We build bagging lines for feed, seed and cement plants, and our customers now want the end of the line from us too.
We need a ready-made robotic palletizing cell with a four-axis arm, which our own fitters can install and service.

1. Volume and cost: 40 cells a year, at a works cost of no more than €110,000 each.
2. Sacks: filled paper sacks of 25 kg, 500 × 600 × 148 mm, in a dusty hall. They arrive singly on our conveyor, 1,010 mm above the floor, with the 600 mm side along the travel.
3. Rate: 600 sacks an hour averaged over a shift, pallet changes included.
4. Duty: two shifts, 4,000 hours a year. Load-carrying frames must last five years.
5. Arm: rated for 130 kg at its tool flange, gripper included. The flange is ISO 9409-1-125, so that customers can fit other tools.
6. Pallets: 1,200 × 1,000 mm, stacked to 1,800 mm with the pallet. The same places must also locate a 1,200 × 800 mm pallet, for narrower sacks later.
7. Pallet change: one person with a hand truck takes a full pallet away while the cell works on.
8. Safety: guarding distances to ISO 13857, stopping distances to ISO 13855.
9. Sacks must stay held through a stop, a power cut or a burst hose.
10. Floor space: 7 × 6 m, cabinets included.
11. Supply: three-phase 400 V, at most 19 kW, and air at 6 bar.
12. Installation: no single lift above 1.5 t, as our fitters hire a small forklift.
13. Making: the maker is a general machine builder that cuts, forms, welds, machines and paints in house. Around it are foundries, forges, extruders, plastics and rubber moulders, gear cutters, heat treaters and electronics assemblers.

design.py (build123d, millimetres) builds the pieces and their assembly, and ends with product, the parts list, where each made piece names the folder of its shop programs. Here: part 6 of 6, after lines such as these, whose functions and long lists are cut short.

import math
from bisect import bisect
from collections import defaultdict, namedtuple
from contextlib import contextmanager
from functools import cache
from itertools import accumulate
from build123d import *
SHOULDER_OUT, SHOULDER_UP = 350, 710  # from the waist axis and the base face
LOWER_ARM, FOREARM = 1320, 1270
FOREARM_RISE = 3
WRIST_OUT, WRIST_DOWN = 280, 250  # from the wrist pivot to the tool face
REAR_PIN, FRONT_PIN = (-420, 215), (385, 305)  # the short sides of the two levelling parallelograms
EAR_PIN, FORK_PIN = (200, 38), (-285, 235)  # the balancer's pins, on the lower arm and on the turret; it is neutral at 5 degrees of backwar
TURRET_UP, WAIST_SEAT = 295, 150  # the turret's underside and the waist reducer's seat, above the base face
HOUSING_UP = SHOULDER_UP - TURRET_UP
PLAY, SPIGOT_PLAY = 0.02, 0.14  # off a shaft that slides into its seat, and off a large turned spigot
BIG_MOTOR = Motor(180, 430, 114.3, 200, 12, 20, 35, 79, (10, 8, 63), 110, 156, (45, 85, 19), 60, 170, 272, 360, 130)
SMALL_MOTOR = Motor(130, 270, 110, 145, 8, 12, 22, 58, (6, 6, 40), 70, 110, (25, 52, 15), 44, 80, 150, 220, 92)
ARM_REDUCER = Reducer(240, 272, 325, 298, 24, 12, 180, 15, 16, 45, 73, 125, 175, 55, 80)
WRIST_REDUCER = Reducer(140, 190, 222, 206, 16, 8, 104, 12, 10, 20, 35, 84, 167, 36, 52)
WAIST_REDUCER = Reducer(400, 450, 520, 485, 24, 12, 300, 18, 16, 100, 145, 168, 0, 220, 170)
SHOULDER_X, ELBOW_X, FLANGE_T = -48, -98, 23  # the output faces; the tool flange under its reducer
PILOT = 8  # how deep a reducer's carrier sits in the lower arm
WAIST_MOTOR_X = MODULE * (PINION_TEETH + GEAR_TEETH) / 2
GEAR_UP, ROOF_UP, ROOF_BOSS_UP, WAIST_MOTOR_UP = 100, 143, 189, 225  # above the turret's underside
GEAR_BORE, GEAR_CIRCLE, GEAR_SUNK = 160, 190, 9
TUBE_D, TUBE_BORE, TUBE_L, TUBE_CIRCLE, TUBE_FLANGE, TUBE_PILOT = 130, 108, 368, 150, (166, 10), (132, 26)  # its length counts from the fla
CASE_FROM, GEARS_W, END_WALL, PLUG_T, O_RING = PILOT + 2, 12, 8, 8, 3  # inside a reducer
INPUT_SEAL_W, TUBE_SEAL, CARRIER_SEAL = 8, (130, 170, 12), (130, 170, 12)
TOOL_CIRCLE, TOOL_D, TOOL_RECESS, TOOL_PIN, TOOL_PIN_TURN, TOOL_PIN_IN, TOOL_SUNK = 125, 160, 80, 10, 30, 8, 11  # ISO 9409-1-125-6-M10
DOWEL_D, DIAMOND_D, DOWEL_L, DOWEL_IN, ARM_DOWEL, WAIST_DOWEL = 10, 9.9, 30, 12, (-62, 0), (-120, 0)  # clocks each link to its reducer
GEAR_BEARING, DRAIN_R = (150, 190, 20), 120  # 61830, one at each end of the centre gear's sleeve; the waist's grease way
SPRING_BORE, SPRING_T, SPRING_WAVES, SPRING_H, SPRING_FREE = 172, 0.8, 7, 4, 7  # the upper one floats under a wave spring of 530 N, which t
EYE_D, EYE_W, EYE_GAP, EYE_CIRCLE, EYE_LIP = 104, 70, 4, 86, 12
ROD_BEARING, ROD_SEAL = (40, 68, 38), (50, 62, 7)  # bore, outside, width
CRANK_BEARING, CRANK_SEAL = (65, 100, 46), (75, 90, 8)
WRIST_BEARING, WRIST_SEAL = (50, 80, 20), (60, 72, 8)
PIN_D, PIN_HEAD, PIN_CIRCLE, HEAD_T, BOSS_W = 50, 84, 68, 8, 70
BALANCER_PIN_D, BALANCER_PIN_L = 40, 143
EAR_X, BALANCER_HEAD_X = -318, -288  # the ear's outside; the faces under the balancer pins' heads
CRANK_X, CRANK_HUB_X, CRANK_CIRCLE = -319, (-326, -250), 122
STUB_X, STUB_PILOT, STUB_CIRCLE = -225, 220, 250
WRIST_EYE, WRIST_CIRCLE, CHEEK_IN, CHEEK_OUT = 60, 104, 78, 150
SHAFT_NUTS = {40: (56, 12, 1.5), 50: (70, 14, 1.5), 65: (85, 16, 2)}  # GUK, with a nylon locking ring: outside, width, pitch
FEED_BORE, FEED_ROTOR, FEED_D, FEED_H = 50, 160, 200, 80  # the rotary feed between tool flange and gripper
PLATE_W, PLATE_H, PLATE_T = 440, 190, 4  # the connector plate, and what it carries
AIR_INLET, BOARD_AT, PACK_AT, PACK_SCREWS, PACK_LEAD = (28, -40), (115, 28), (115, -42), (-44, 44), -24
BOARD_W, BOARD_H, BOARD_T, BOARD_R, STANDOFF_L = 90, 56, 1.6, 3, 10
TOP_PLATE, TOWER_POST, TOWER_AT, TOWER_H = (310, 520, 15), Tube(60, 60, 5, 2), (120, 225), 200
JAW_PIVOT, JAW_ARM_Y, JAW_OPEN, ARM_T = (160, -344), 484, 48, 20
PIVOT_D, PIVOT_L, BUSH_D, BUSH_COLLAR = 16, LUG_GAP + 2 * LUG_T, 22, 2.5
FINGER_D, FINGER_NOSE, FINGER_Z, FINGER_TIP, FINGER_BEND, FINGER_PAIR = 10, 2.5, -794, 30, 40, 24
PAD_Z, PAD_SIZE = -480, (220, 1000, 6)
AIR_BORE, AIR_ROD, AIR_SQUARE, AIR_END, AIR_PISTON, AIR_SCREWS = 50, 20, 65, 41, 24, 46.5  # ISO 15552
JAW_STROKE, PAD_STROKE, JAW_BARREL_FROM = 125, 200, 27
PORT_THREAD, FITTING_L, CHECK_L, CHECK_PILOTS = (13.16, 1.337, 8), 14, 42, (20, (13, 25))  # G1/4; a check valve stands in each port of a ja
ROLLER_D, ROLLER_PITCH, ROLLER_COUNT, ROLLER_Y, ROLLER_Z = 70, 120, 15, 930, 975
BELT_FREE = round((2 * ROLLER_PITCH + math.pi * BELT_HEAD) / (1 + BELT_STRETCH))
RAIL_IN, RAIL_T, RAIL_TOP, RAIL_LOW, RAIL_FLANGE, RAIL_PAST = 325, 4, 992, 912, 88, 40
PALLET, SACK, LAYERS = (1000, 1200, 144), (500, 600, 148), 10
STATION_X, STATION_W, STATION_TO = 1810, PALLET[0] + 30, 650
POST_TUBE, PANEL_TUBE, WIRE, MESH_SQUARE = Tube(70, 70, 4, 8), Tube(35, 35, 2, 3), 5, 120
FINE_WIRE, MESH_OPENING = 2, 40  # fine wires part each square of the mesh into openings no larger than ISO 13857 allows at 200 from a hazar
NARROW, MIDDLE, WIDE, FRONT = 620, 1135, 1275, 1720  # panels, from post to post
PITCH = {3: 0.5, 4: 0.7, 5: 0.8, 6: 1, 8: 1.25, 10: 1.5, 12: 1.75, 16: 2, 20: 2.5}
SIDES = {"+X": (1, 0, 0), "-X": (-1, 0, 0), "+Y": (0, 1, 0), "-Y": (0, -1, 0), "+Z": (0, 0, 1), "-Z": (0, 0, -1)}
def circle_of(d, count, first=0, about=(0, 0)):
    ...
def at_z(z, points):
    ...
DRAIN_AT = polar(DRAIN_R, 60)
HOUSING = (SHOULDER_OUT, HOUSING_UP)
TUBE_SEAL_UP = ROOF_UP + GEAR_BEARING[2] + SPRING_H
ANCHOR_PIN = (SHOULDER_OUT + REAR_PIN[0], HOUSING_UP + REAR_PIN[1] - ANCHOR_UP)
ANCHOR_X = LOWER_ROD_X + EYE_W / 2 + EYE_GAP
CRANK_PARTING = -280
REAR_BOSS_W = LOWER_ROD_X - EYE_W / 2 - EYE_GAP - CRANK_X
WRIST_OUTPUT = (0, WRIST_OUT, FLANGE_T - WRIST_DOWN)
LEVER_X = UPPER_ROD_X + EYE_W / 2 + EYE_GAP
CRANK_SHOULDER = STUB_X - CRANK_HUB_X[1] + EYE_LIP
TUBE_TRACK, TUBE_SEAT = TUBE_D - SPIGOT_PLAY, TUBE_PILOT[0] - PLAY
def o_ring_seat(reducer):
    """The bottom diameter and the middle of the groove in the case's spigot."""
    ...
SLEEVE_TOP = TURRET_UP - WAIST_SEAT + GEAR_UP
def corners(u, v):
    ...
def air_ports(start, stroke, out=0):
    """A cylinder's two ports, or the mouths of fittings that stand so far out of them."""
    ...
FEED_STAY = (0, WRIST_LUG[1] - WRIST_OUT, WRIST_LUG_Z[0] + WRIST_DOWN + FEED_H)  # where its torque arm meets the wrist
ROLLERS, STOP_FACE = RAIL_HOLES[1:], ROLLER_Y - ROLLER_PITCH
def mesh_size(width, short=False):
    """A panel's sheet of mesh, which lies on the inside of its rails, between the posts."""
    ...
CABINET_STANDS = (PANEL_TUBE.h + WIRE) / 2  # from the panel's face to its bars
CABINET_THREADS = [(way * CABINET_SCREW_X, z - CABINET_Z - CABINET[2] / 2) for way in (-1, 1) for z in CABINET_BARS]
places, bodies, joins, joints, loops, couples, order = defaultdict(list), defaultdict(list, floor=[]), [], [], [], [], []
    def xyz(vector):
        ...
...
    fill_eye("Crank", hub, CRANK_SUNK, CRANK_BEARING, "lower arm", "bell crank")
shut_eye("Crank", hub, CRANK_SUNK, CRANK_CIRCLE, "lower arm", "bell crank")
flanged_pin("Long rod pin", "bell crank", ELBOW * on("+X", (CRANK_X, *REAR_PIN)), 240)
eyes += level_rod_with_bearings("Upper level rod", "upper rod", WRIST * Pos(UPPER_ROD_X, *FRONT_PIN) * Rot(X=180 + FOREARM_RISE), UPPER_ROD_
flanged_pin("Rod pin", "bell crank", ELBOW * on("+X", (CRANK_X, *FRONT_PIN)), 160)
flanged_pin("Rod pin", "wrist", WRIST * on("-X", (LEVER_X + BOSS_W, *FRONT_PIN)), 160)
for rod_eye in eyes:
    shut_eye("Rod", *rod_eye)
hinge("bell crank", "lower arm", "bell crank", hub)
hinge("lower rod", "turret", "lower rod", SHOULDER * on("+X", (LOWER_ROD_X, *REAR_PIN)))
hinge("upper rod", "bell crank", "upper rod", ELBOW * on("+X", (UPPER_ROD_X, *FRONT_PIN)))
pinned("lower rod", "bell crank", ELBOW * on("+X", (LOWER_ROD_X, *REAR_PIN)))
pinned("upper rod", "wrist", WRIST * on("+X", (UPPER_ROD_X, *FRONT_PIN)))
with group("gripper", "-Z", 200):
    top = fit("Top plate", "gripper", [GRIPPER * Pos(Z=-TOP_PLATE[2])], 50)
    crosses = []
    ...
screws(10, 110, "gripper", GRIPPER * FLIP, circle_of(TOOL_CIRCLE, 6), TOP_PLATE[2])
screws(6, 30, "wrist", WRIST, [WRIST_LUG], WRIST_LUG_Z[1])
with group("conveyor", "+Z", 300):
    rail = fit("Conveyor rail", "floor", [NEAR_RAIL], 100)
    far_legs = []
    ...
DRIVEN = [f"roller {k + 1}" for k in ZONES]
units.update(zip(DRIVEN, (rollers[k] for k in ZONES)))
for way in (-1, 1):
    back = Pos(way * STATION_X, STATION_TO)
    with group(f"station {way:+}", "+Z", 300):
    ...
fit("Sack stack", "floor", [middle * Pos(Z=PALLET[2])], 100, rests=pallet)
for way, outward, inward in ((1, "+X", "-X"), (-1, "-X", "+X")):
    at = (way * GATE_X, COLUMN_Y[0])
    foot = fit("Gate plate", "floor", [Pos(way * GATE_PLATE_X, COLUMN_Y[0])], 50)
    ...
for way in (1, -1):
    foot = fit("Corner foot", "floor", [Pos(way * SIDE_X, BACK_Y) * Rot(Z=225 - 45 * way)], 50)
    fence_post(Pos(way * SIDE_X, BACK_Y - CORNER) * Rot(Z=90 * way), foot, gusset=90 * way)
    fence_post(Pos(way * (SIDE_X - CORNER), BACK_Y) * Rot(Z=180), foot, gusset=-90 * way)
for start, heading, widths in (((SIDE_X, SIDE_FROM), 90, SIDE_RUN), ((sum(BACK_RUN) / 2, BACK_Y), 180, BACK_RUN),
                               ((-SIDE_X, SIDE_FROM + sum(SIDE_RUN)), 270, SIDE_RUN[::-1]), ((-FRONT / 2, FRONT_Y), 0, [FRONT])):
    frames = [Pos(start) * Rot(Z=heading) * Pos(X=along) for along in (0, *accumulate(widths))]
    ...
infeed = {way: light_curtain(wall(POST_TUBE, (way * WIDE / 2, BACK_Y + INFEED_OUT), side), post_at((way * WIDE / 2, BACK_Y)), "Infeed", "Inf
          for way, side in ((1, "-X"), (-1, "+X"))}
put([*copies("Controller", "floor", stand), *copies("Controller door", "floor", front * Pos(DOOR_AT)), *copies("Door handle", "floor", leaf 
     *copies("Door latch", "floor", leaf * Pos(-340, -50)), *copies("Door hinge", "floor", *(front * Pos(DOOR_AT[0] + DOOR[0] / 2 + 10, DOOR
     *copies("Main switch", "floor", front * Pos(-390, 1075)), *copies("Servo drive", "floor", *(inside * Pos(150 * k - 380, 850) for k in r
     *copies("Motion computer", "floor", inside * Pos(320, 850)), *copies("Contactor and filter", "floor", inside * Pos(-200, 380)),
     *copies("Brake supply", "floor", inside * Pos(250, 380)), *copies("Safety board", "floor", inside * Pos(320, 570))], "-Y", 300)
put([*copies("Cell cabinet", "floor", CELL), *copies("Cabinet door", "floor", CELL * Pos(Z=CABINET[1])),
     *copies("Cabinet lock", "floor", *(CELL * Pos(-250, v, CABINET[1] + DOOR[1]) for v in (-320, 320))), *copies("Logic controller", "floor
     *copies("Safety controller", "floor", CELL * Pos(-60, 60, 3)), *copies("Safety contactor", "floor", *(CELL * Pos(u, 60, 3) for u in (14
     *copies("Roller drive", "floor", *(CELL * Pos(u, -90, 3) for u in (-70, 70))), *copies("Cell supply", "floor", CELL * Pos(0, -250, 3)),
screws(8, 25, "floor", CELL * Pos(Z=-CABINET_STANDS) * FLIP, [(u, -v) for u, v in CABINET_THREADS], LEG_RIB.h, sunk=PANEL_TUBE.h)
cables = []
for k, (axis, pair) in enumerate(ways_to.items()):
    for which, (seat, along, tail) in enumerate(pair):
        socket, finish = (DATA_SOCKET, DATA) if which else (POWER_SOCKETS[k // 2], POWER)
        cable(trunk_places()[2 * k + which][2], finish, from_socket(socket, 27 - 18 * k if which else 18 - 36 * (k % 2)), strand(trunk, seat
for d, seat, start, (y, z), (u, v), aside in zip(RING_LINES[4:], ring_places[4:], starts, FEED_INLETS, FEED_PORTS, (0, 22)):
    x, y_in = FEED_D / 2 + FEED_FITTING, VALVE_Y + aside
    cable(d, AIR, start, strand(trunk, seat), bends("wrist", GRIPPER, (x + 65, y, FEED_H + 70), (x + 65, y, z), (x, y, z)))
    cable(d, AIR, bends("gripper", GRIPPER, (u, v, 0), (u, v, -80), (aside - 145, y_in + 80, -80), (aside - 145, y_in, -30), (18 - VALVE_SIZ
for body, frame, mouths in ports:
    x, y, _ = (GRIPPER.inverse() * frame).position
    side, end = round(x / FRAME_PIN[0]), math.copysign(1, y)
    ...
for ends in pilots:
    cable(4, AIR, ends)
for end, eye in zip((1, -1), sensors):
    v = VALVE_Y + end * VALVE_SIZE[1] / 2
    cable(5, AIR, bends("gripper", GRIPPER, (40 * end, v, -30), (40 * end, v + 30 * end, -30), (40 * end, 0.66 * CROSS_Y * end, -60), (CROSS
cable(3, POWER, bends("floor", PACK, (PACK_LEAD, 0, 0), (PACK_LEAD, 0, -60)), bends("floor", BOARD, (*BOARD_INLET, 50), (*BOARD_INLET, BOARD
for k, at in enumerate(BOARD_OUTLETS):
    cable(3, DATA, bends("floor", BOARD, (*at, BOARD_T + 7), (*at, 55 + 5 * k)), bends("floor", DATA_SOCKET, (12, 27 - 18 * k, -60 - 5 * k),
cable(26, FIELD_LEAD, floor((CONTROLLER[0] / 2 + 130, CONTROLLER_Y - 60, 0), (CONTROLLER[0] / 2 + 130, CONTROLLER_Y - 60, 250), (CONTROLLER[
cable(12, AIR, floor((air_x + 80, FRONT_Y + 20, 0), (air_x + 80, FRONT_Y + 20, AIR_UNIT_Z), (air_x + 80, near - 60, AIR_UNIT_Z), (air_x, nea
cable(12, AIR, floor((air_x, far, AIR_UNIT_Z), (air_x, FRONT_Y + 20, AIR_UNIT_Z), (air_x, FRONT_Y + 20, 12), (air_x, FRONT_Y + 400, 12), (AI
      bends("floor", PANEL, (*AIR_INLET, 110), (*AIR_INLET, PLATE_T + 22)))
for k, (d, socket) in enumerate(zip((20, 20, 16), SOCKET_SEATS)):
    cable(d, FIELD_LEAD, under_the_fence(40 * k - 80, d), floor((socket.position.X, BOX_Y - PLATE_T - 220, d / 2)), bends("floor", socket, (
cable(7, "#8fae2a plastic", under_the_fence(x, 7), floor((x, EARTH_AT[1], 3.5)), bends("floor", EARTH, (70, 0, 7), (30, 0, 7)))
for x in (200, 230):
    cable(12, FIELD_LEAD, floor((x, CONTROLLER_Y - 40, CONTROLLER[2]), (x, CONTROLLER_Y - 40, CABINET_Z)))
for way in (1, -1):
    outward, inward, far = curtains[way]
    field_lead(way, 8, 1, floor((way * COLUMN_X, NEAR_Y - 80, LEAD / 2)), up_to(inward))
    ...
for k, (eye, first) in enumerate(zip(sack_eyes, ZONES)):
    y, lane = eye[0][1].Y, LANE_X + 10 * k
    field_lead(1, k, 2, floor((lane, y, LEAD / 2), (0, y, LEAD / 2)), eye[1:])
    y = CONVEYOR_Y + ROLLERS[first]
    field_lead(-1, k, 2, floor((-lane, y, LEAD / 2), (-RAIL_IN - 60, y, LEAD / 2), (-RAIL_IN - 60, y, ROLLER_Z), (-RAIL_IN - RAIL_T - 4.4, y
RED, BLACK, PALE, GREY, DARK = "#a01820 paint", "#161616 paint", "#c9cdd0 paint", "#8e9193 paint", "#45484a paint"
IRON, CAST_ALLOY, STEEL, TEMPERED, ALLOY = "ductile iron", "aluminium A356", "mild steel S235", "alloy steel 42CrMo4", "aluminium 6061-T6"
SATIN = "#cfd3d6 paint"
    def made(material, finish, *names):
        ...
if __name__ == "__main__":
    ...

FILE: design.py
    def unit(bought, parts):
        """The parts of one bought thing: name, material, finish, grams and any threads."""
        return {name: {"bought": bought, "material": material, "finish": finish, "grams": grams, **({"threads": threads} if threads else {})}
                for name, material, finish, grams, *threads in parts}

    def single(name, bought, *facts):
        return unit(bought, [(name, *facts)])

    def thread(d, start, depth, male=False, pitch=None):
        return {"male": male, "d": d, "pitch": pitch or PITCH[d], "from": xyz(start), "to": xyz(Vector(start) + Vector(0, 0, depth))}

    def threads(d, points, depth):
        return [thread(d, p, depth) for p in points]

    def port_thread(start, way, male=False):
        return {**thread(PORT_THREAD[0], start, 0, male, PORT_THREAD[1]), "to": xyz(Vector(start) + Vector(way))}

    def servo(size, motor, bought, grams):
        return unit(bought, [(f"{size} motor case", "aluminium", RED, grams[0]), (f"{size} motor stator", "steel", "copper", grams[1]),
                             (f"{size} motor rotor", "steel", "steel", grams[2], thread(motor.screw, (0, 0, -motor.shaft_l), 28)),
                             (f"{size} motor bearing", "steel", "steel", grams[3]), (f"{size} motor brake", "steel", "blackened steel", grams[4]),
                             (f"{size} motor encoder", "aluminium", "black plastic", 250)])

    def cycloidal(size, reducer, bought, grams, *others):
        holes = threads(reducer.out_screw, at_z(0, circle_of(reducer.out_circle, reducer.out_count)), 2.2 * reducer.out_screw) + [thread(12, (*DRAIN_AT, 0), 20)] * (reducer is WAIST_REDUCER)
        return {**unit(bought, [(f"{size} reducer case", "steel", "blackened steel", grams[0]), (f"{size} reducer carrier", "steel", "steel", grams[1], *holes),
                                (f"{size} main bearing", "steel", "chrome", grams[2]), *others]),
                f"{size} O-ring": {"bought": f"ORING {o_ring_seat(reducer)[0]}x{O_RING}", "material": "rubber NBR"}}

    def lip_seal(name, size, grams):  # drawn at the size of its seat; as sold, its rubber case is some tenths larger
        return single(name, "radial lip seal {}x{}x{} NBR".format(*size), "rubber NBR", "black rubber", grams)

    def pivot_parts(name, bought, bearing, seal, grams):
        d = bearing[0]
        return {**unit(bought, [(f"{name} bearing cone", "steel", "chrome", round(0.65 * grams)), (f"{name} bearing cup", "steel", "steel", round(0.35 * grams))]),
                **lip_seal(f"{name} seal", seal, 15),
                **single(f"{name} nut", f"self-locking shaft nut GUK M{d}x{SHAFT_NUTS[d][2]} with nylon ring", "steel", "steel", 3 * d, thread(d, (0, 0, 0), SHAFT_NUTS[d][1], pitch=SHAFT_NUTS[d][2]))}

    def roller(kind, bought, grams):
        return unit(bought, [(f"{kind} axle", "steel", "zinc steel", grams, thread(8, (0, 0, RAIL_IN), -18), thread(8, (0, 0, -RAIL_IN), 18)), (f"{kind} tube", "steel", "#dcdedf paint", 1700)])

    def mesh(width, short):
        wide, high = mesh_size(width, short)
        return single(f"Mesh {width}" + " short" * short, f"welded wire mesh {WIRE} and {FINE_WIRE} mm, openings under {MESH_OPENING} square, {wide} x {high}", STEEL, "#b2484e paint", round(wide * high / 285))

    pieces = {
        **made(IRON, RED, "Base", "Turret", "Lower arm", "Crank shaft"),
        **made("cast iron", RED, "Rod anchor"),
        **made(CAST_ALLOY, RED, "Forearm", "Wrist body", "Bell crank", "Lower level rod", "Upper level rod"),
        **made(TEMPERED, RED, "Rod pin", "Long rod pin", "Balancer pin", "Wrist shaft"),
        **made(TEMPERED, "blackened steel", "Centre gear", "Waist pinion", "Tool flange", "Stop bush", "Level stop"),
        **made("steel C45", "blackened steel", "Wrist ring", "Wrist bush", "Wrist spacer", "Pinion washer", "Centring boss", "Cable tube"),
        **made(ALLOY, RED, "Rod cap", "Crank cap", "Wrist cap"),
        **made(STEEL, RED, "Waist stop", "Connector plate", "Clamp bracket", "Cabinet bar", "Panel stile", "Short stile", "Curtain column", "Column plate", *(f"Panel rail {w}" for w in (NARROW, MIDDLE, WIDE, FRONT))),
        **made(STEEL, PALE, "Pedestal top", "Pedestal leg", "Leg rib", "Leg foot", "Conveyor rail", "Conveyor leg", "Conveyor tie", "Eye strip", "Belt guard"),
        **made(STEEL, GREY, "Locator side", "Locator back"),
        **made(STEEL, DARK, "End stop"),
        **made(STEEL, BLACK, "Fence post", "Infeed post", "Post foot", "Corner foot", "Post gusset", "Gate column", "Gate plate"),
        **made(ALLOY, SATIN, "Top plate", "Tower post", "Cross beam", "Long beam", "End beam", "Cross plate", "Jaw lug", "Cylinder lug", "Rod lug", "Jaw arm", "Jaw beam", "Top pad"),
        **made(ALLOY, "aluminium", "Backing strip"),
        **made("aluminium 5052-H32", SATIN, "Jaw sheet"),
        **made("stainless steel 304", "stainless steel", "Finger bar", "Finger"),
        **made("FR4", "green plastic", "Battery board"),
        **servo("Arm", BIG_MOTOR, "AC servo motor 400 V 5.5 kW 35 N m, peak 96 N m, 3000 rpm, with brake 24 V 72 N m and absolute encoder", (7500, 11000, 7500, 400, 3500)),
        **servo("Wrist", SMALL_MOTOR, "AC servo motor 400 V 1.5 kW 8.3 N m, peak 23 N m, 3000 rpm, with brake 24 V 12 N m and absolute encoder", (2300, 3000, 1900, 130, 1200)),
        **cycloidal("Waist", WAIST_REDUCER, "hollow cycloidal reducer RV-500C 37:1, 4900 N m, with main bearings, and input sleeve in its bearing", (42000, 90000, 2500),
                    ("Waist input sleeve", "steel", "steel", 15000, *threads(8, at_z(SLEEVE_TOP, circle_of(GEAR_CIRCLE, 8)), -20)), ("Waist input bearing", "steel", "chrome", 1400)),
        **unit("ball bearing 61830, 150x190x20", [("Gear bearing inner", "steel", "chrome", 800), ("Gear bearing outer", "steel", "steel", 600)]),
        "Wave spring": {"bought": f"wave spring washer for a {GEAR_BEARING[1]} bearing, {SPRING_T} thick, {SPRING_FREE} free, 530 N at {SPRING_H}", "material": "spring steel",
                        "finish": "blackened steel", "grams": 30, "flexible": True},
        **cycloidal("Arm", ARM_REDUCER, "cycloidal reducer RV-500N 159:1, 4900 N m, with main bearings", (16000, 37000, 1400), ("Arm input gear", "steel", "steel", 1000)),
        **cycloidal("Wrist", WRIST_REDUCER, "cycloidal reducer RV-80E 57:1, 784 N m, with main bearings", (5200, 6600, 450), ("Wrist input gear", "steel", "steel", 400)),
        **lip_seal("Tube seal", TUBE_SEAL, 110),
        **lip_seal("Carrier seal", CARRIER_SEAL, 150),
        **lip_seal("Arm input seal", (ARM_REDUCER.hub, ARM_REDUCER.seal, INPUT_SEAL_W), 35),
        **lip_seal("Wrist input seal", (WRIST_REDUCER.hub, WRIST_REDUCER.seal, INPUT_SEAL_W), 15),
        **single("Arm end plug", "end cover seal 62x8 NBR", "rubber NBR", "black rubber", 30),
        **single("Wrist end plug", "end cover seal 42x8 NBR", "rubber NBR", "black rubber", 15),
        **pivot_parts("Rod", "matched pair of tapered roller bearings 32008 X, 40x68x38", ROD_BEARING, ROD_SEAL, 560),
        **pivot_parts("Crank", "matched pair of tapered roller bearings 32013 X, 65x100x46", CRANK_BEARING, CRANK_SEAL, 1300),
        **pivot_parts("Wrist", "tapered roller bearing 32010 X, 50x80x20", WRIST_BEARING, WRIST_SEAL, 370),
        **unit("gas spring balancer 18 kN, 22 kN compressed, stroke 200, with plain bearing eyes", [("Balancer barrel", "steel", RED, 22000), ("Balancer rod", "steel", RED, 7000)]),
        **single("Waist stop pad", "urethane sleeve 90x54.5x60", "TPU", "#7a1218 plastic", 290),
        **single("Stop sleeve", "urethane sleeve 64x39x39", "TPU", "#7a1218 plastic", 95),
        **single("Wrist shim", "shim ring DIN 988 63x80x0.5", "steel", "steel", 7),
        **single("Drain plug", "sealing screw M6x8 with NBR ring", "steel", "zinc steel", 4, thread(6, (0, 0, 0), -8, True)),
        **single("Waist drain plug", "sealing screw M12x16 with NBR ring", "steel", "zinc steel", 30, thread(12, (0, 0, 0), -16, True)),
        **single("Hole plug", "flush rubber plug 6.9 for a 6.6 hole", "rubber EPDM", "#a01820 plastic", 0.3),
        **single("Tube liner", "edge protection bush for a 108 bore", "PA6", "#7a1218 plastic", 70),
        **single("Harness clamp", "split harness clamp 52 with rubber insert", "PA6", "#7a1218 plastic", 90),
        **single("Trunk clamp", "split harness clamp 76 with rubber insert for ten lines", "PA6", "#7a1218 plastic", 210),
        **unit(f"rotary feed for robot flanges ISO 9409-1-125, {FEED_D} x {FEED_H}, with its own bearings: one air way 6 bar, twelve signal ways 24 V 2 A",
               [("Feed rotor", "aluminium", "aluminium", 3400), ("Feed stator", "aluminium", RED, 2100, thread(6, FEED_STAY, -18))]),
        **single("Earth lug", "ring terminal M8 for 16 mm2", "copper", "zinc steel", 10),
        "Rivet nut": {"bought": "blind rivet nut M8, small head, for 3 to 5 mm", "material": "steel", "finish": "zinc steel", "grams": 6, "threads": [thread(8, (0, 0, 0), -17)], "set": True},
        "Nut M8": {"bought": "ISO4032 M8"},
        **single("Grease nipple", "grease nipple DIN 71412 A M6", "steel", "zinc steel", 3, thread(6, (0, 0, 0), -5.5, True)),
        **single("Grommet", "split flanged harness clamp 52 for a 70 hole, with rubber insert", "PA6", "#7a1218 plastic", 70),
        **unit("keyed modular socket and plug, size 16 B, 500 V: six contacts of 70 A, eight of 16 A, and earth",
               [("Harness socket", "aluminium", "#3a1214 paint", 380), ("Harness plug", "aluminium", "#3a1214 paint", 460)]),
        **unit("keyed screened socket and plug, size 16 B: forty contacts of 10 A, and earth", [("Data socket", "aluminium", RED, 260), ("Data plug", "aluminium", RED, 340)]),
        **single("Air inlet", "bulkhead push-in fitting for 12 mm hose", "brass", "chrome", 50, thread(16, (0, 0, 0), -22, True, 1.5)),
        **single("Inlet nut", "thin lock nut M16x1.5", "brass", "chrome", 15, thread(16, (0, 0, 0), 8, pitch=1.5)),
        **single("Battery pack", "lithium thionyl chloride pack 3.6 V 5.2 Ah with protection, in a closed box with lid and lead", "ABS", "#7a1218 plastic", 80),
        "Standoff": {"bought": f"STANDOFF M3x{STANDOFF_L}"},
        "Base dowel": {"bought": "ISO2338 16x50"}, "Anchor dowel": {"bought": "ISO2338 10x36"},
        **single("Reducer dowel", f"hardened diamond locating pin {DIAMOND_D}, shank {DOWEL_D} p6, {DOWEL_L} long", "steel", "steel", 16),
        **single("Tool dowel", f"hardened diamond locating pin {DIAMOND_D}, shank {DOWEL_D} p6, {TOOL_PIN_IN + DOWEL_IN} long", "steel", "steel", 10),
        **unit("air cylinder ISO 15552, bore 50, stroke 125, 6 bar, with swivel flange, rod eye, their spacers and position sensor",
               [("Jaw cylinder", "aluminium", "#b4b9bd paint", 1400, *(port_thread(at, (-PORT_THREAD[2] - 2, 0, 0)) for at in air_ports(JAW_BARREL_FROM, JAW_STROKE))),
                ("Jaw piston", "steel", "chrome", 850)]),
        **single("Check valve", "pilot-operated check valve G1/4 for 8 mm hose, 10 bar, with manual exhaust", "aluminium", "#9aa3b2 paint", 50,
                 port_thread((0, 0, 0), (0, 0, -PORT_THREAD[2]), True)),
        **unit("air cylinder ISO 15552, bore 50, stroke 200, 6 bar, with its rod extended to stand out 280, floating coupling with M10 thread, and position sensor",
               [("Pad cylinder", "aluminium", "#b4b9bd paint", 1500, *threads(8, at_z(0, corners(AIR_SCREWS / 2, AIR_SCREWS / 2)), 18)),
                ("Pad piston", "steel", "chrome", 1200, thread(10, (0, 0, PAD_Z + TOWER_H), 20))]),
        **unit("linear guide 30: flanged polymer bush 45 x 123 and hard-anodised shaft 495 long, tapped M10",
               [("Guide bush", "aluminium", "#b4b9bd paint", 330), ("Guide shaft", "aluminium", "#9a9ea2 paint", 940, thread(10, (0, 0, PAD_Z + TOWER_H), 20))]),
        **single("Valve block", "valve terminal 24 V 6 W, three spring-centred 5/3 valves that exhaust at rest, one 2 bar regulator and sensor inputs", "aluminium", "#9aa3b2 paint", 1100),
        **single("Pivot bush", "flanged sintered bronze bush 16x22x22.5", "bronze", "phosphor bronze", 35),
        **single("Pivot screw", "hardened shoulder screw ISO 7379 16x50 M12", "steel", "blackened steel", 125, thread(12, (0, 0, -PIVOT_L), -18, True)),
        **single("Pivot nut", "all-metal flange lock nut ISO 7044 M12", "steel", "zinc steel", 20, thread(12, (0, 0, 0), 14)),
        **single("Photo-eye", "diffuse photoelectric sensor 24 V 1 W", "ABS", "#3b3f44 plastic", 40),
        **roller("Motor roller", "motor roller 70 x 650, 24 V 80 W, 3.5 N m, with gearbox, Hall encoder and belt head", 2900),
        **roller("Roller", "conveyor roller 70 x 650 with ball bearings and belt head", 900),
        **single("Roller belt", f"elastic ribbed roller belt 4 PJ {BELT_FREE}", "rubber", "#8d9092 plastic", 8),
        **single("Levelling foot", "levelling foot 123 with two anchor holes and insert for 80x80 tube", "PA6", "black plastic", 320),
        **single("Post cap", "tube plug 70x70", "LDPE", "#b9bbbd plastic", 30),
        **single("Column cap", "tube plug 80x80", "LDPE", "#b5484c plastic", 40),
        **{name: facts for w, short in ((NARROW, False), (MIDDLE, False), (WIDE, False), (WIDE, True), (FRONT, False)) for name, facts in mesh(w, short).items()},
        **unit("safety light curtain type 4, resolution 14 mm, 24 V 6 W, 2470 long", [("Light curtain", "aluminium", "#8c1218 paint", 5200), ("Curtain gland", "PA6", "black plastic", 5)]),
        **unit("safety light curtain type 4, resolution 14 mm, with object recognition, 24 V 5 W, 1340 long",
               [("Infeed curtain", "aluminium", BLACK, 1300), ("Infeed gland", "PA6", "black plastic", 5)]),
        **single("Curtain bracket", "swivel clamp bracket for a 55 mm light curtain", "aluminium", "#8c1218 paint", 130),
        **single("Infeed bracket", "swivel clamp bracket for a 30 mm light curtain", "aluminium", BLACK, 75),
        **unit("signal head 24 V 5 W with beacon and lamp", [("Signal head", "ABS", RED, 600), ("Beacon", "PC", "#e8897c plastic", 120), ("Signal lamp", "PC", "#35b535 plastic", 25)]),

        **unit("button box 24 V with reset, start, two selector switches and two-channel emergency stop",
               [("Button box", "ABS", "#2c2fa6 plastic", 550), ("Push button", "PC", "#35b535 plastic", 30), ("Selector switch", "PA6", "black plastic", 35),
                ("Stop button", "PC", "#d8302a plastic", 60)]),
        **unit("robot controller 400 V 19 kW with four servo drives, a limit on their joint draw, fans, safe torque off and safe axis, zone and speed monitoring",
               [("Controller", "steel", "#585b5c paint", 105000), ("Controller door", "steel", "#b9bcbf paint", 11000), ("Door handle", "PA6", "black plastic", 250),
                ("Door latch", "PA6", "black plastic", 200), ("Door hinge", "zinc", BLACK, 120), ("Main switch", "PA6", "black plastic", 400), ("Servo drive", "aluminium", DARK, 9000),
                ("Motion computer", "aluminium", GREY, 6000), ("Contactor and filter", "steel", GREY, 9000), ("Brake supply", "aluminium", "aluminium", 1800),
                ("Safety board", "ABS", "#e2c21e plastic", 900)]),
        **unit("cell cabinet 24 V 480 W with logic controller, safety controller, two safety contactors, two roller drive cards 4 A, 8 A peak, and air unit with two-channel dump valve",
               [("Cell cabinet", "steel", "#c3c6c7 paint", 24000, *threads(8, at_z(-CABINET_STANDS, CABINET_THREADS), CABINET_STANDS)), ("Cabinet door", "steel", "#b4b7b9 paint", 7500),
                ("Cabinet lock", "zinc", "chrome", 80), ("Logic controller", "ABS", "#45484a plastic", 1200), ("Safety controller", "ABS", "#e2c21e plastic", 900),
                ("Safety contactor", "ABS", "#45484a plastic", 350), ("Roller drive", "ABS", "#45484a plastic", 200), ("Cell supply", "aluminium", "aluminium", 2600),
                ("Air unit", "aluminium", "#b4b9bd paint", 2400)]),
        "Pallet": {"bought": "wooden pallet EN 13698-2", "material": "pine", "finish": "#a37577 paint", "grams": 28000, "prop": True},
        "Sack stack": {"bought": "forty filled sacks of 25 kg", "material": "card", "finish": "#d3b7ba paint", "grams": 1000000, "prop": True},
        **{name: {"bought": "ISO4762 " + name.split(",")[0].split()[-1]} for name in places if name.startswith("Screw")},
        **{name: {"bought": "ISO7380 " + name.split(",")[0].split()[-1]} for name in places if name.startswith("Button screw")},
    }

    def pose(waist, out, high):
        """The joint values that put the fingers so far out and so high, with the gripper along y."""
        u, v = out - WRIST_OUT - SHOULDER_OUT, high - FINGER_Z + FEED_H + WRIST_DOWN - SHOULDER.position.Z
        span = math.hypot(u, v)
        lean = 90 - math.degrees(math.atan2(v, u) + math.acos((LOWER_ARM ** 2 + span ** 2 - FOREARM ** 2) / (2 * LOWER_ARM * span)))
        between = math.degrees(math.acos((LOWER_ARM ** 2 + FOREARM ** 2 - span ** 2) / (2 * LOWER_ARM * FOREARM)))
        return {"waist": waist, "shoulder": round(lean, 2), "elbow": round(between - 90 - FOREARM_RISE, 2), "flange": -waist}

    PICK_OUT, PICK_HIGH, PLACE_OUT, PLACE_HIGH = STOP_FACE + SACK[1], ROLLER_Z + ROLLER_D / 2 - 3, STATION_X - SACK[0] / 2, PALLET[2] + 92
    OVER_PICK, OVER_PLACE = pose(0, PICK_OUT, PICK_HIGH + 220), pose(90, PLACE_OUT, PICK_HIGH + 220)
    ON_THE_SACK = PAD_Z - PAD_SIZE[2] - FINGER_Z - FINGER_D / 2 - SACK[2]
    OPEN, SHUT = ({"left jaw": angle, "right jaw": angle} for angle in (JAW_OPEN, 0))

    ON_THE_FLOOR = ("Leg foot", "Levelling foot", "Locator back", "Locator side", "Post foot", "Corner foot", "Gate plate", "Column plate", "Controller", "Pallet")

    def drive(joint, rated, peak, speed, **words):
        return {"joint": joint, "by": units[joint], "rated": rated, "peak": peak, "speed": speed, **words}

    def seat_of(d, at, position=0.05, size="H7", ra=1.6):
        """A bore or a shaft's seat, with a point on its axis; one that is itself the datum has no position."""
        return {"at": xyz(at), "d": d, "size": size, "ra": ra, **({"position": position} if position else {})}

    def toleranced(datums, *features):
        return {"general": "ISO 2768-mK", "datums": [xyz(at) for at in datums], "features": list(features)}

    # These seats are too wide for a boring head, and are milled: a motor stands under 0.06 off its reducer, which takes 0.04 of the input gear's backlash
    def drive_seats(reducer, motor, output, back, position):
        """The seats of a reducer, which is a datum, of its motor and of the seal between them."""
        along = [Vector(output) + Vector(SIDES[back]) * s for s in (reducer.flange_to + 20, reducer.motor_at - 4, reducer.motor_at - 16)]
        return [seat_of(reducer.body, along[0], None), seat_of(motor.spigot, along[1], position), seat_of(reducer.seal, along[2], 0.1, "H8")]

    def eye_seats(x, way, y=0, bearing=ROD_BEARING, seal=ROD_SEAL, width=EYE_W):
        """An eye whose mouth lies at x."""
        return [seat_of(bearing[1], (x + way * width / 2, y, 0), 0.15), seat_of(seal[1], (x + way * (width - EYE_LIP / 2), y, 0), 0.15, "H8")]

    def pin_seats(d, shoulder, bearing):
        """A flanged pin with its seat of that diameter, and its bearings' seat beyond the shoulder."""
        return toleranced([(d / 2 + 3, 0, 0), (d / 2, 0, shoulder / 2)], seat_of(d, (0, 0, shoulder / 2), size="h6", ra=0.8),
                          seat_of(bearing[0], (0, 0, shoulder + bearing[2] / 2), 0.04, "js6", 0.8))

    def rod_seats(length):
        return toleranced([(-EYE_W / 2, 0, EYE_CIRCLE / 2), (0, 0, ROD_BEARING[1] / 2), (0, length, ROD_BEARING[1] / 2)], *eye_seats(-EYE_W / 2, 1), *eye_seats(EYE_W / 2, -1, length))

    # The waist's gears stand within 0.1 of their distance, which moves their 0.3 of backlash by 0.07.
    tolerances = {
        "Base": toleranced([(0, 170, WAIST_SEAT), (WAIST_REDUCER.carrier / 2, 0, WAIST_SEAT + PILOT / 2)], seat_of(WAIST_REDUCER.carrier, (0, 0, WAIST_SEAT + PILOT / 2), 0.1),
                           seat_of(DOWEL_D, (*WAIST_DOWEL, WAIST_SEAT - PILOT), 0.1), seat_of(TUBE_PILOT[0], (0, 0, WAIST_SEAT - PILOT), 0.1)),
        "Turret": toleranced([(0, 260, 0), (-WAIST_REDUCER.body / 2, 0, 10), (SHOULDER_X + 100, SHOULDER_OUT, HOUSING_UP + ARM_REDUCER.body / 2)],
                             seat_of(WAIST_REDUCER.body, (0, 0, 10), None), seat_of(GEAR_BEARING[1], (0, 0, ROOF_UP + 10), 0.1), seat_of(TUBE_SEAL[1], (0, 0, TUBE_SEAL_UP + 6), 0.1, "H8"),
                             {"at": [GEAR_BEARING[1] / 2 - 5, 0, TUBE_SEAL_UP], "place": 0.2}, seat_of(BIG_MOTOR.spigot, (WAIST_MOTOR_X, 0, WAIST_MOTOR_UP - 10), 0.1),
                             *drive_seats(ARM_REDUCER, BIG_MOTOR, (SHOULDER_X, *HOUSING), "+X", 0.11), seat_of(BALANCER_PIN_D, (BALANCER_HEAD_X + 20, *FORK_PIN), 0.5)),
        "Lower arm": toleranced([(SHOULDER_X, 0, 110), (SHOULDER_X + PILOT / 2, 0, ARM_REDUCER.carrier / 2), (ELBOW_X + PILOT / 2, 0, LOWER_ARM + ARM_REDUCER.carrier / 2)],
                                *(seat for x, z in ((SHOULDER_X, 0), (ELBOW_X, LOWER_ARM)) for seat in (
                                    seat_of(ARM_REDUCER.carrier, (x + PILOT / 2, 0, z), 0.2), seat_of(DOWEL_D, (x - PILOT, ARM_DOWEL[0], z + ARM_DOWEL[1]), 0.2))),
                                seat_of(STUB_PILOT, (STUB_X + 4, 0, LOWER_ARM), 0.2), seat_of(BALANCER_PIN_D, (BALANCER_HEAD_X + 20, *EAR_PIN), 0.5)),
        "Forearm": toleranced([(ELBOW_X + ARM_REDUCER.flange_to, 0, 160), (ELBOW_X + 100, 0, ARM_REDUCER.body / 2), (0, FOREARM, WRIST_BEARING[1] / 2)],
                              *drive_seats(ARM_REDUCER, BIG_MOTOR, (ELBOW_X, 0, 0), "+X", 0.08), seat_of(WRIST_BEARING[1], (0, FOREARM, 0), 0.2)),
        "Wrist body": toleranced([(0, WRIST_OUT + 112, WRIST_OUTPUT[2] + WRIST_REDUCER.flange_to), (WRIST_REDUCER.body / 2, WRIST_OUT, WRIST_OUTPUT[2] + 60)],
                                 *drive_seats(WRIST_REDUCER, SMALL_MOTOR, WRIST_OUTPUT, "+Z", 0.08), seat_of(WRIST_BEARING[0], (CHEEK_OUT - 30, 0, 0), 0.06),
                                 seat_of(WRIST_SEAL[0], (30 - CHEEK_OUT, 0, 0), 0.06), seat_of(PIN_D, (LEVER_X + BOSS_W / 2, *FRONT_PIN), 0.2)),
        "Rod anchor": toleranced([(5, -296, 0)], seat_of(PIN_D, (ANCHOR_X + BOSS_W / 2, *ANCHOR_PIN), 0.2)),
        "Bell crank": toleranced([(CRANK_HUB_X[0], 0, CRANK_CIRCLE / 2), (CRANK_PARTING, 0, CRANK_BEARING[1] / 2)],
                                 *eye_seats(CRANK_HUB_X[0], 1, 0, CRANK_BEARING, CRANK_SEAL, CRANK_HUB_X[1] - CRANK_HUB_X[0]),
                                 *(seat_of(PIN_D, (CRANK_PARTING, *at), 0.2) for at in (FRONT_PIN, REAR_PIN))),
        "Lower level rod": rod_seats(LOWER_ARM),
        "Upper level rod": rod_seats(FOREARM),
        "Rod pin": pin_seats(PIN_D - PLAY, BOSS_W + EYE_GAP + EYE_LIP, ROD_BEARING),
        "Long rod pin": pin_seats(PIN_D - PLAY, REAR_BOSS_W + EYE_GAP + EYE_LIP, ROD_BEARING),
        "Crank shaft": toleranced([(STUB_CIRCLE / 2 - 10, 0, 0), ((STUB_PILOT - SPIGOT_PLAY) / 2, 0, -3)], seat_of(CRANK_BEARING[0], (0, 0, CRANK_SHOULDER + CRANK_BEARING[2] / 2), 0.1, "js6", 0.8)),
        "Wrist shaft": toleranced([(PIN_CIRCLE / 2, 0, 0)], seat_of(WRIST_BEARING[0] - PLAY, (0, 0, CHEEK_OUT), 0.06, "js6", 0.8)),
        "Balancer pin": toleranced([(PIN_CIRCLE / 2, 0, 0)], seat_of(BALANCER_PIN_D - PLAY, (0, 0, BALANCER_PIN_L / 2), size="h6", ra=0.4)),
        "Cable tube": toleranced([(TUBE_CIRCLE / 2, 0, 0), (TUBE_SEAT / 2, 0, 10)], seat_of(TUBE_SEAT, (0, 0, 10), size="h6", ra=0.8), seat_of(TUBE_TRACK, (0, 0, TUBE_L - 20), 0.1, "h8", 0.4)),
    }

    product = {
        "name": "Four-axis sack palletizing robot cell",
        "yearly": 40,
        "pieces": pieces,
        "bodies": dict(bodies),
        "joins": joins,
        "joints": joints,
        "loops": loops,
        "couples": couples,
        # Each jaw and the pad have two cylinders: the ratings are those of both, and one is named for the two
        "drives": [drive("waist", 4400, 12000, 120, brake=True), drive("shoulder", 4700, 12250, 110, brake=True), drive("elbow", 4700, 12250, 110, brake=True),
                   drive("flange", 400, 1100, 300, brake=True), drive("left jaw", 245, 290, 120), drive("right jaw", 245, 290, 120), drive("top pad", 650, 780, 400),
                   *(drive(roller, 3.5, 7, 800) for roller in DRIVEN)],
        "tools": [{"on": flange[0], "at": xyz(TOOL.position), "payload_kg": 130}],
        # 400 V from the plant through the main switch with its 32 A breaker, filter and contactor to four servo drives: 5.5 kW (17 A, 45 A peak) each for waist, shoulder and elbow on the
        #   14 mm cables, 1.5 kW (17 A peak) for the flange on the 11 mm one. Each of these cables carries its brake's pair and an earth core too. Waist and shoulder pass the first
        #   power connector, elbow and flange the second: six phases on 70 A contacts, four brake cores on 16 A ones, and earth. The base has an earth screw and lead of its own.
        #   The controller feeds and earths the cell cabinet on one 12 mm cable, and the other carries their signals, the safe ones on two channels.
        # 24 V, 5 A from the controller's brake supply: the four brakes, each on an output of its drive, and the cabinet's fans.
        # 5 V, 0.3 A from each drive through the data connector to its encoder on an 8 mm cable; 3.6 V from the pack through the battery board keeps the encoders' counts.
        # 24 V, 20 A from the cell supply. Always on: both controllers, light curtains, signal heads, button boxes, on 6 mm leads and the 7 mm cable.
        #   Through the two safety contactors in series: two roller drive cards (4 A, 8 A peak), each of which commutates a motor roller (3.3 A, 6.7 A peak) from its Hall sensors on a 6 mm lead,
        #   and the logic controller's outputs for the valves (6 W, 7 mm cable).
        # 6 bar from the plant through the air unit (lock-out valve, filter-regulator, dump valve), the 12 mm hose and the rotary feed to the valves, and 8 mm hoses to the six cylinders;
        #   the pad's two work at 2 bar. Each port of a jaw's cylinders has a check valve, which the other port's line opens through a 4 mm hose.
        #   The cylinders' position sensors reach the valve terminal along these hoses, and their leads are left out
        # Stop buttons and curtains go on two channels to the safety controller. A stop cuts all nine drives: it opens the servo contactor, takes the torque off, drops the brakes,
        #   opens both safety contactors and vents the hoses through the dump valve. The check valves then shut the air in the jaws' cylinders, as they do when the power or a hose fails:
        #   a moving jaw halts, and a shut one holds 300 N m against the 220 that both sacks put on it while the waist brakes. Their buttons let that air out for service.
        # The safety board tells the safety controller, on two channels, which station the arm is in. While a station's gate curtain is clear and reset, the arm may pass its inner curtain.
        #   Once the gate is broken, that station is locked out until its reset button is pressed: the inner curtain is armed, and the arm works on at the other station.
        #   A gate that is broken while the arm is in its station stops the cell; so does anything at the infeed curtain but the outline of a sack.
        #   This conveyor and the plant's end on either side of that curtain's beams, so none is blanked; and a sack may pass them only while the gripper is at a station.
        # All curtains resolve 14 mm. The brakes act 0.1 s after a beam breaks, and slow the waist by 5.1 rad/s2. The safety board limits each axis's speed so that it stands in the time of ISO 13855:
        #   While an inner curtain is armed, 430 from the open jaws, 0.21 s are allowed everywhere: the waist is held to 30 degrees a second, and shoulder and elbow to 20.
        # The safety board also holds the waist to 110 degrees each way, and the arm and gripper 200 inside the mesh, as ISO 13857 asks for its openings,
        #   at a speed from which they stop short of that line; beyond that is for service only.
        #   The controller holds the waist to its rated torque in work: with the balancer's push, the shoulder's main bearing then tilts under 8.5 of its 11 kN m.
        #   It also holds the joint draw of its four drives, losses included, to 18 kW, so that the cell stays under 19.
        "cables": cables,
        "order": order,
        "show": [{"move": {**pose(0, PICK_OUT, PICK_HIGH), **OPEN}, "seconds": 1.5}, {"move": SHUT, "seconds": 0.5}, {"move": {**OVER_PICK, "top pad": ON_THE_SACK}, "seconds": 0.5},
                 {"move": OVER_PLACE, "seconds": 1.6}, {"move": {**pose(90, PLACE_OUT, PLACE_HIGH), **dict.fromkeys(DRIVEN, 720)}, "seconds": 1}, {"move": OPEN, "seconds": 0.5},
                 {"move": {**OVER_PLACE, **SHUT, "top pad": 0}, "seconds": 0.9}, {"move": OVER_PICK, "seconds": 1.6}],
        "tolerances": tolerances,
        "stands": False,
        # These are anchored, but for the pallets, which only stand on the floor; the anchors are left out
        "mounted": [copy for copy in bodies["floor"] if copy.rsplit("-", 1)[0] in ON_THE_FLOOR],
        "spec": {"grams": 2980000, "volts": 400, "watts": 19000, "mates": [[flange[0], f"PCD {TOOL_CIRCLE}"]],
                 "flows": [{"of": "air", "bar": 6, "in": xyz(spot(PANEL, *AIR_INLET, PLATE_T + 20)), "out": xyz(spot(PANEL, *AIR_INLET, PLATE_T - 20)), "bore": 7}]},
    }
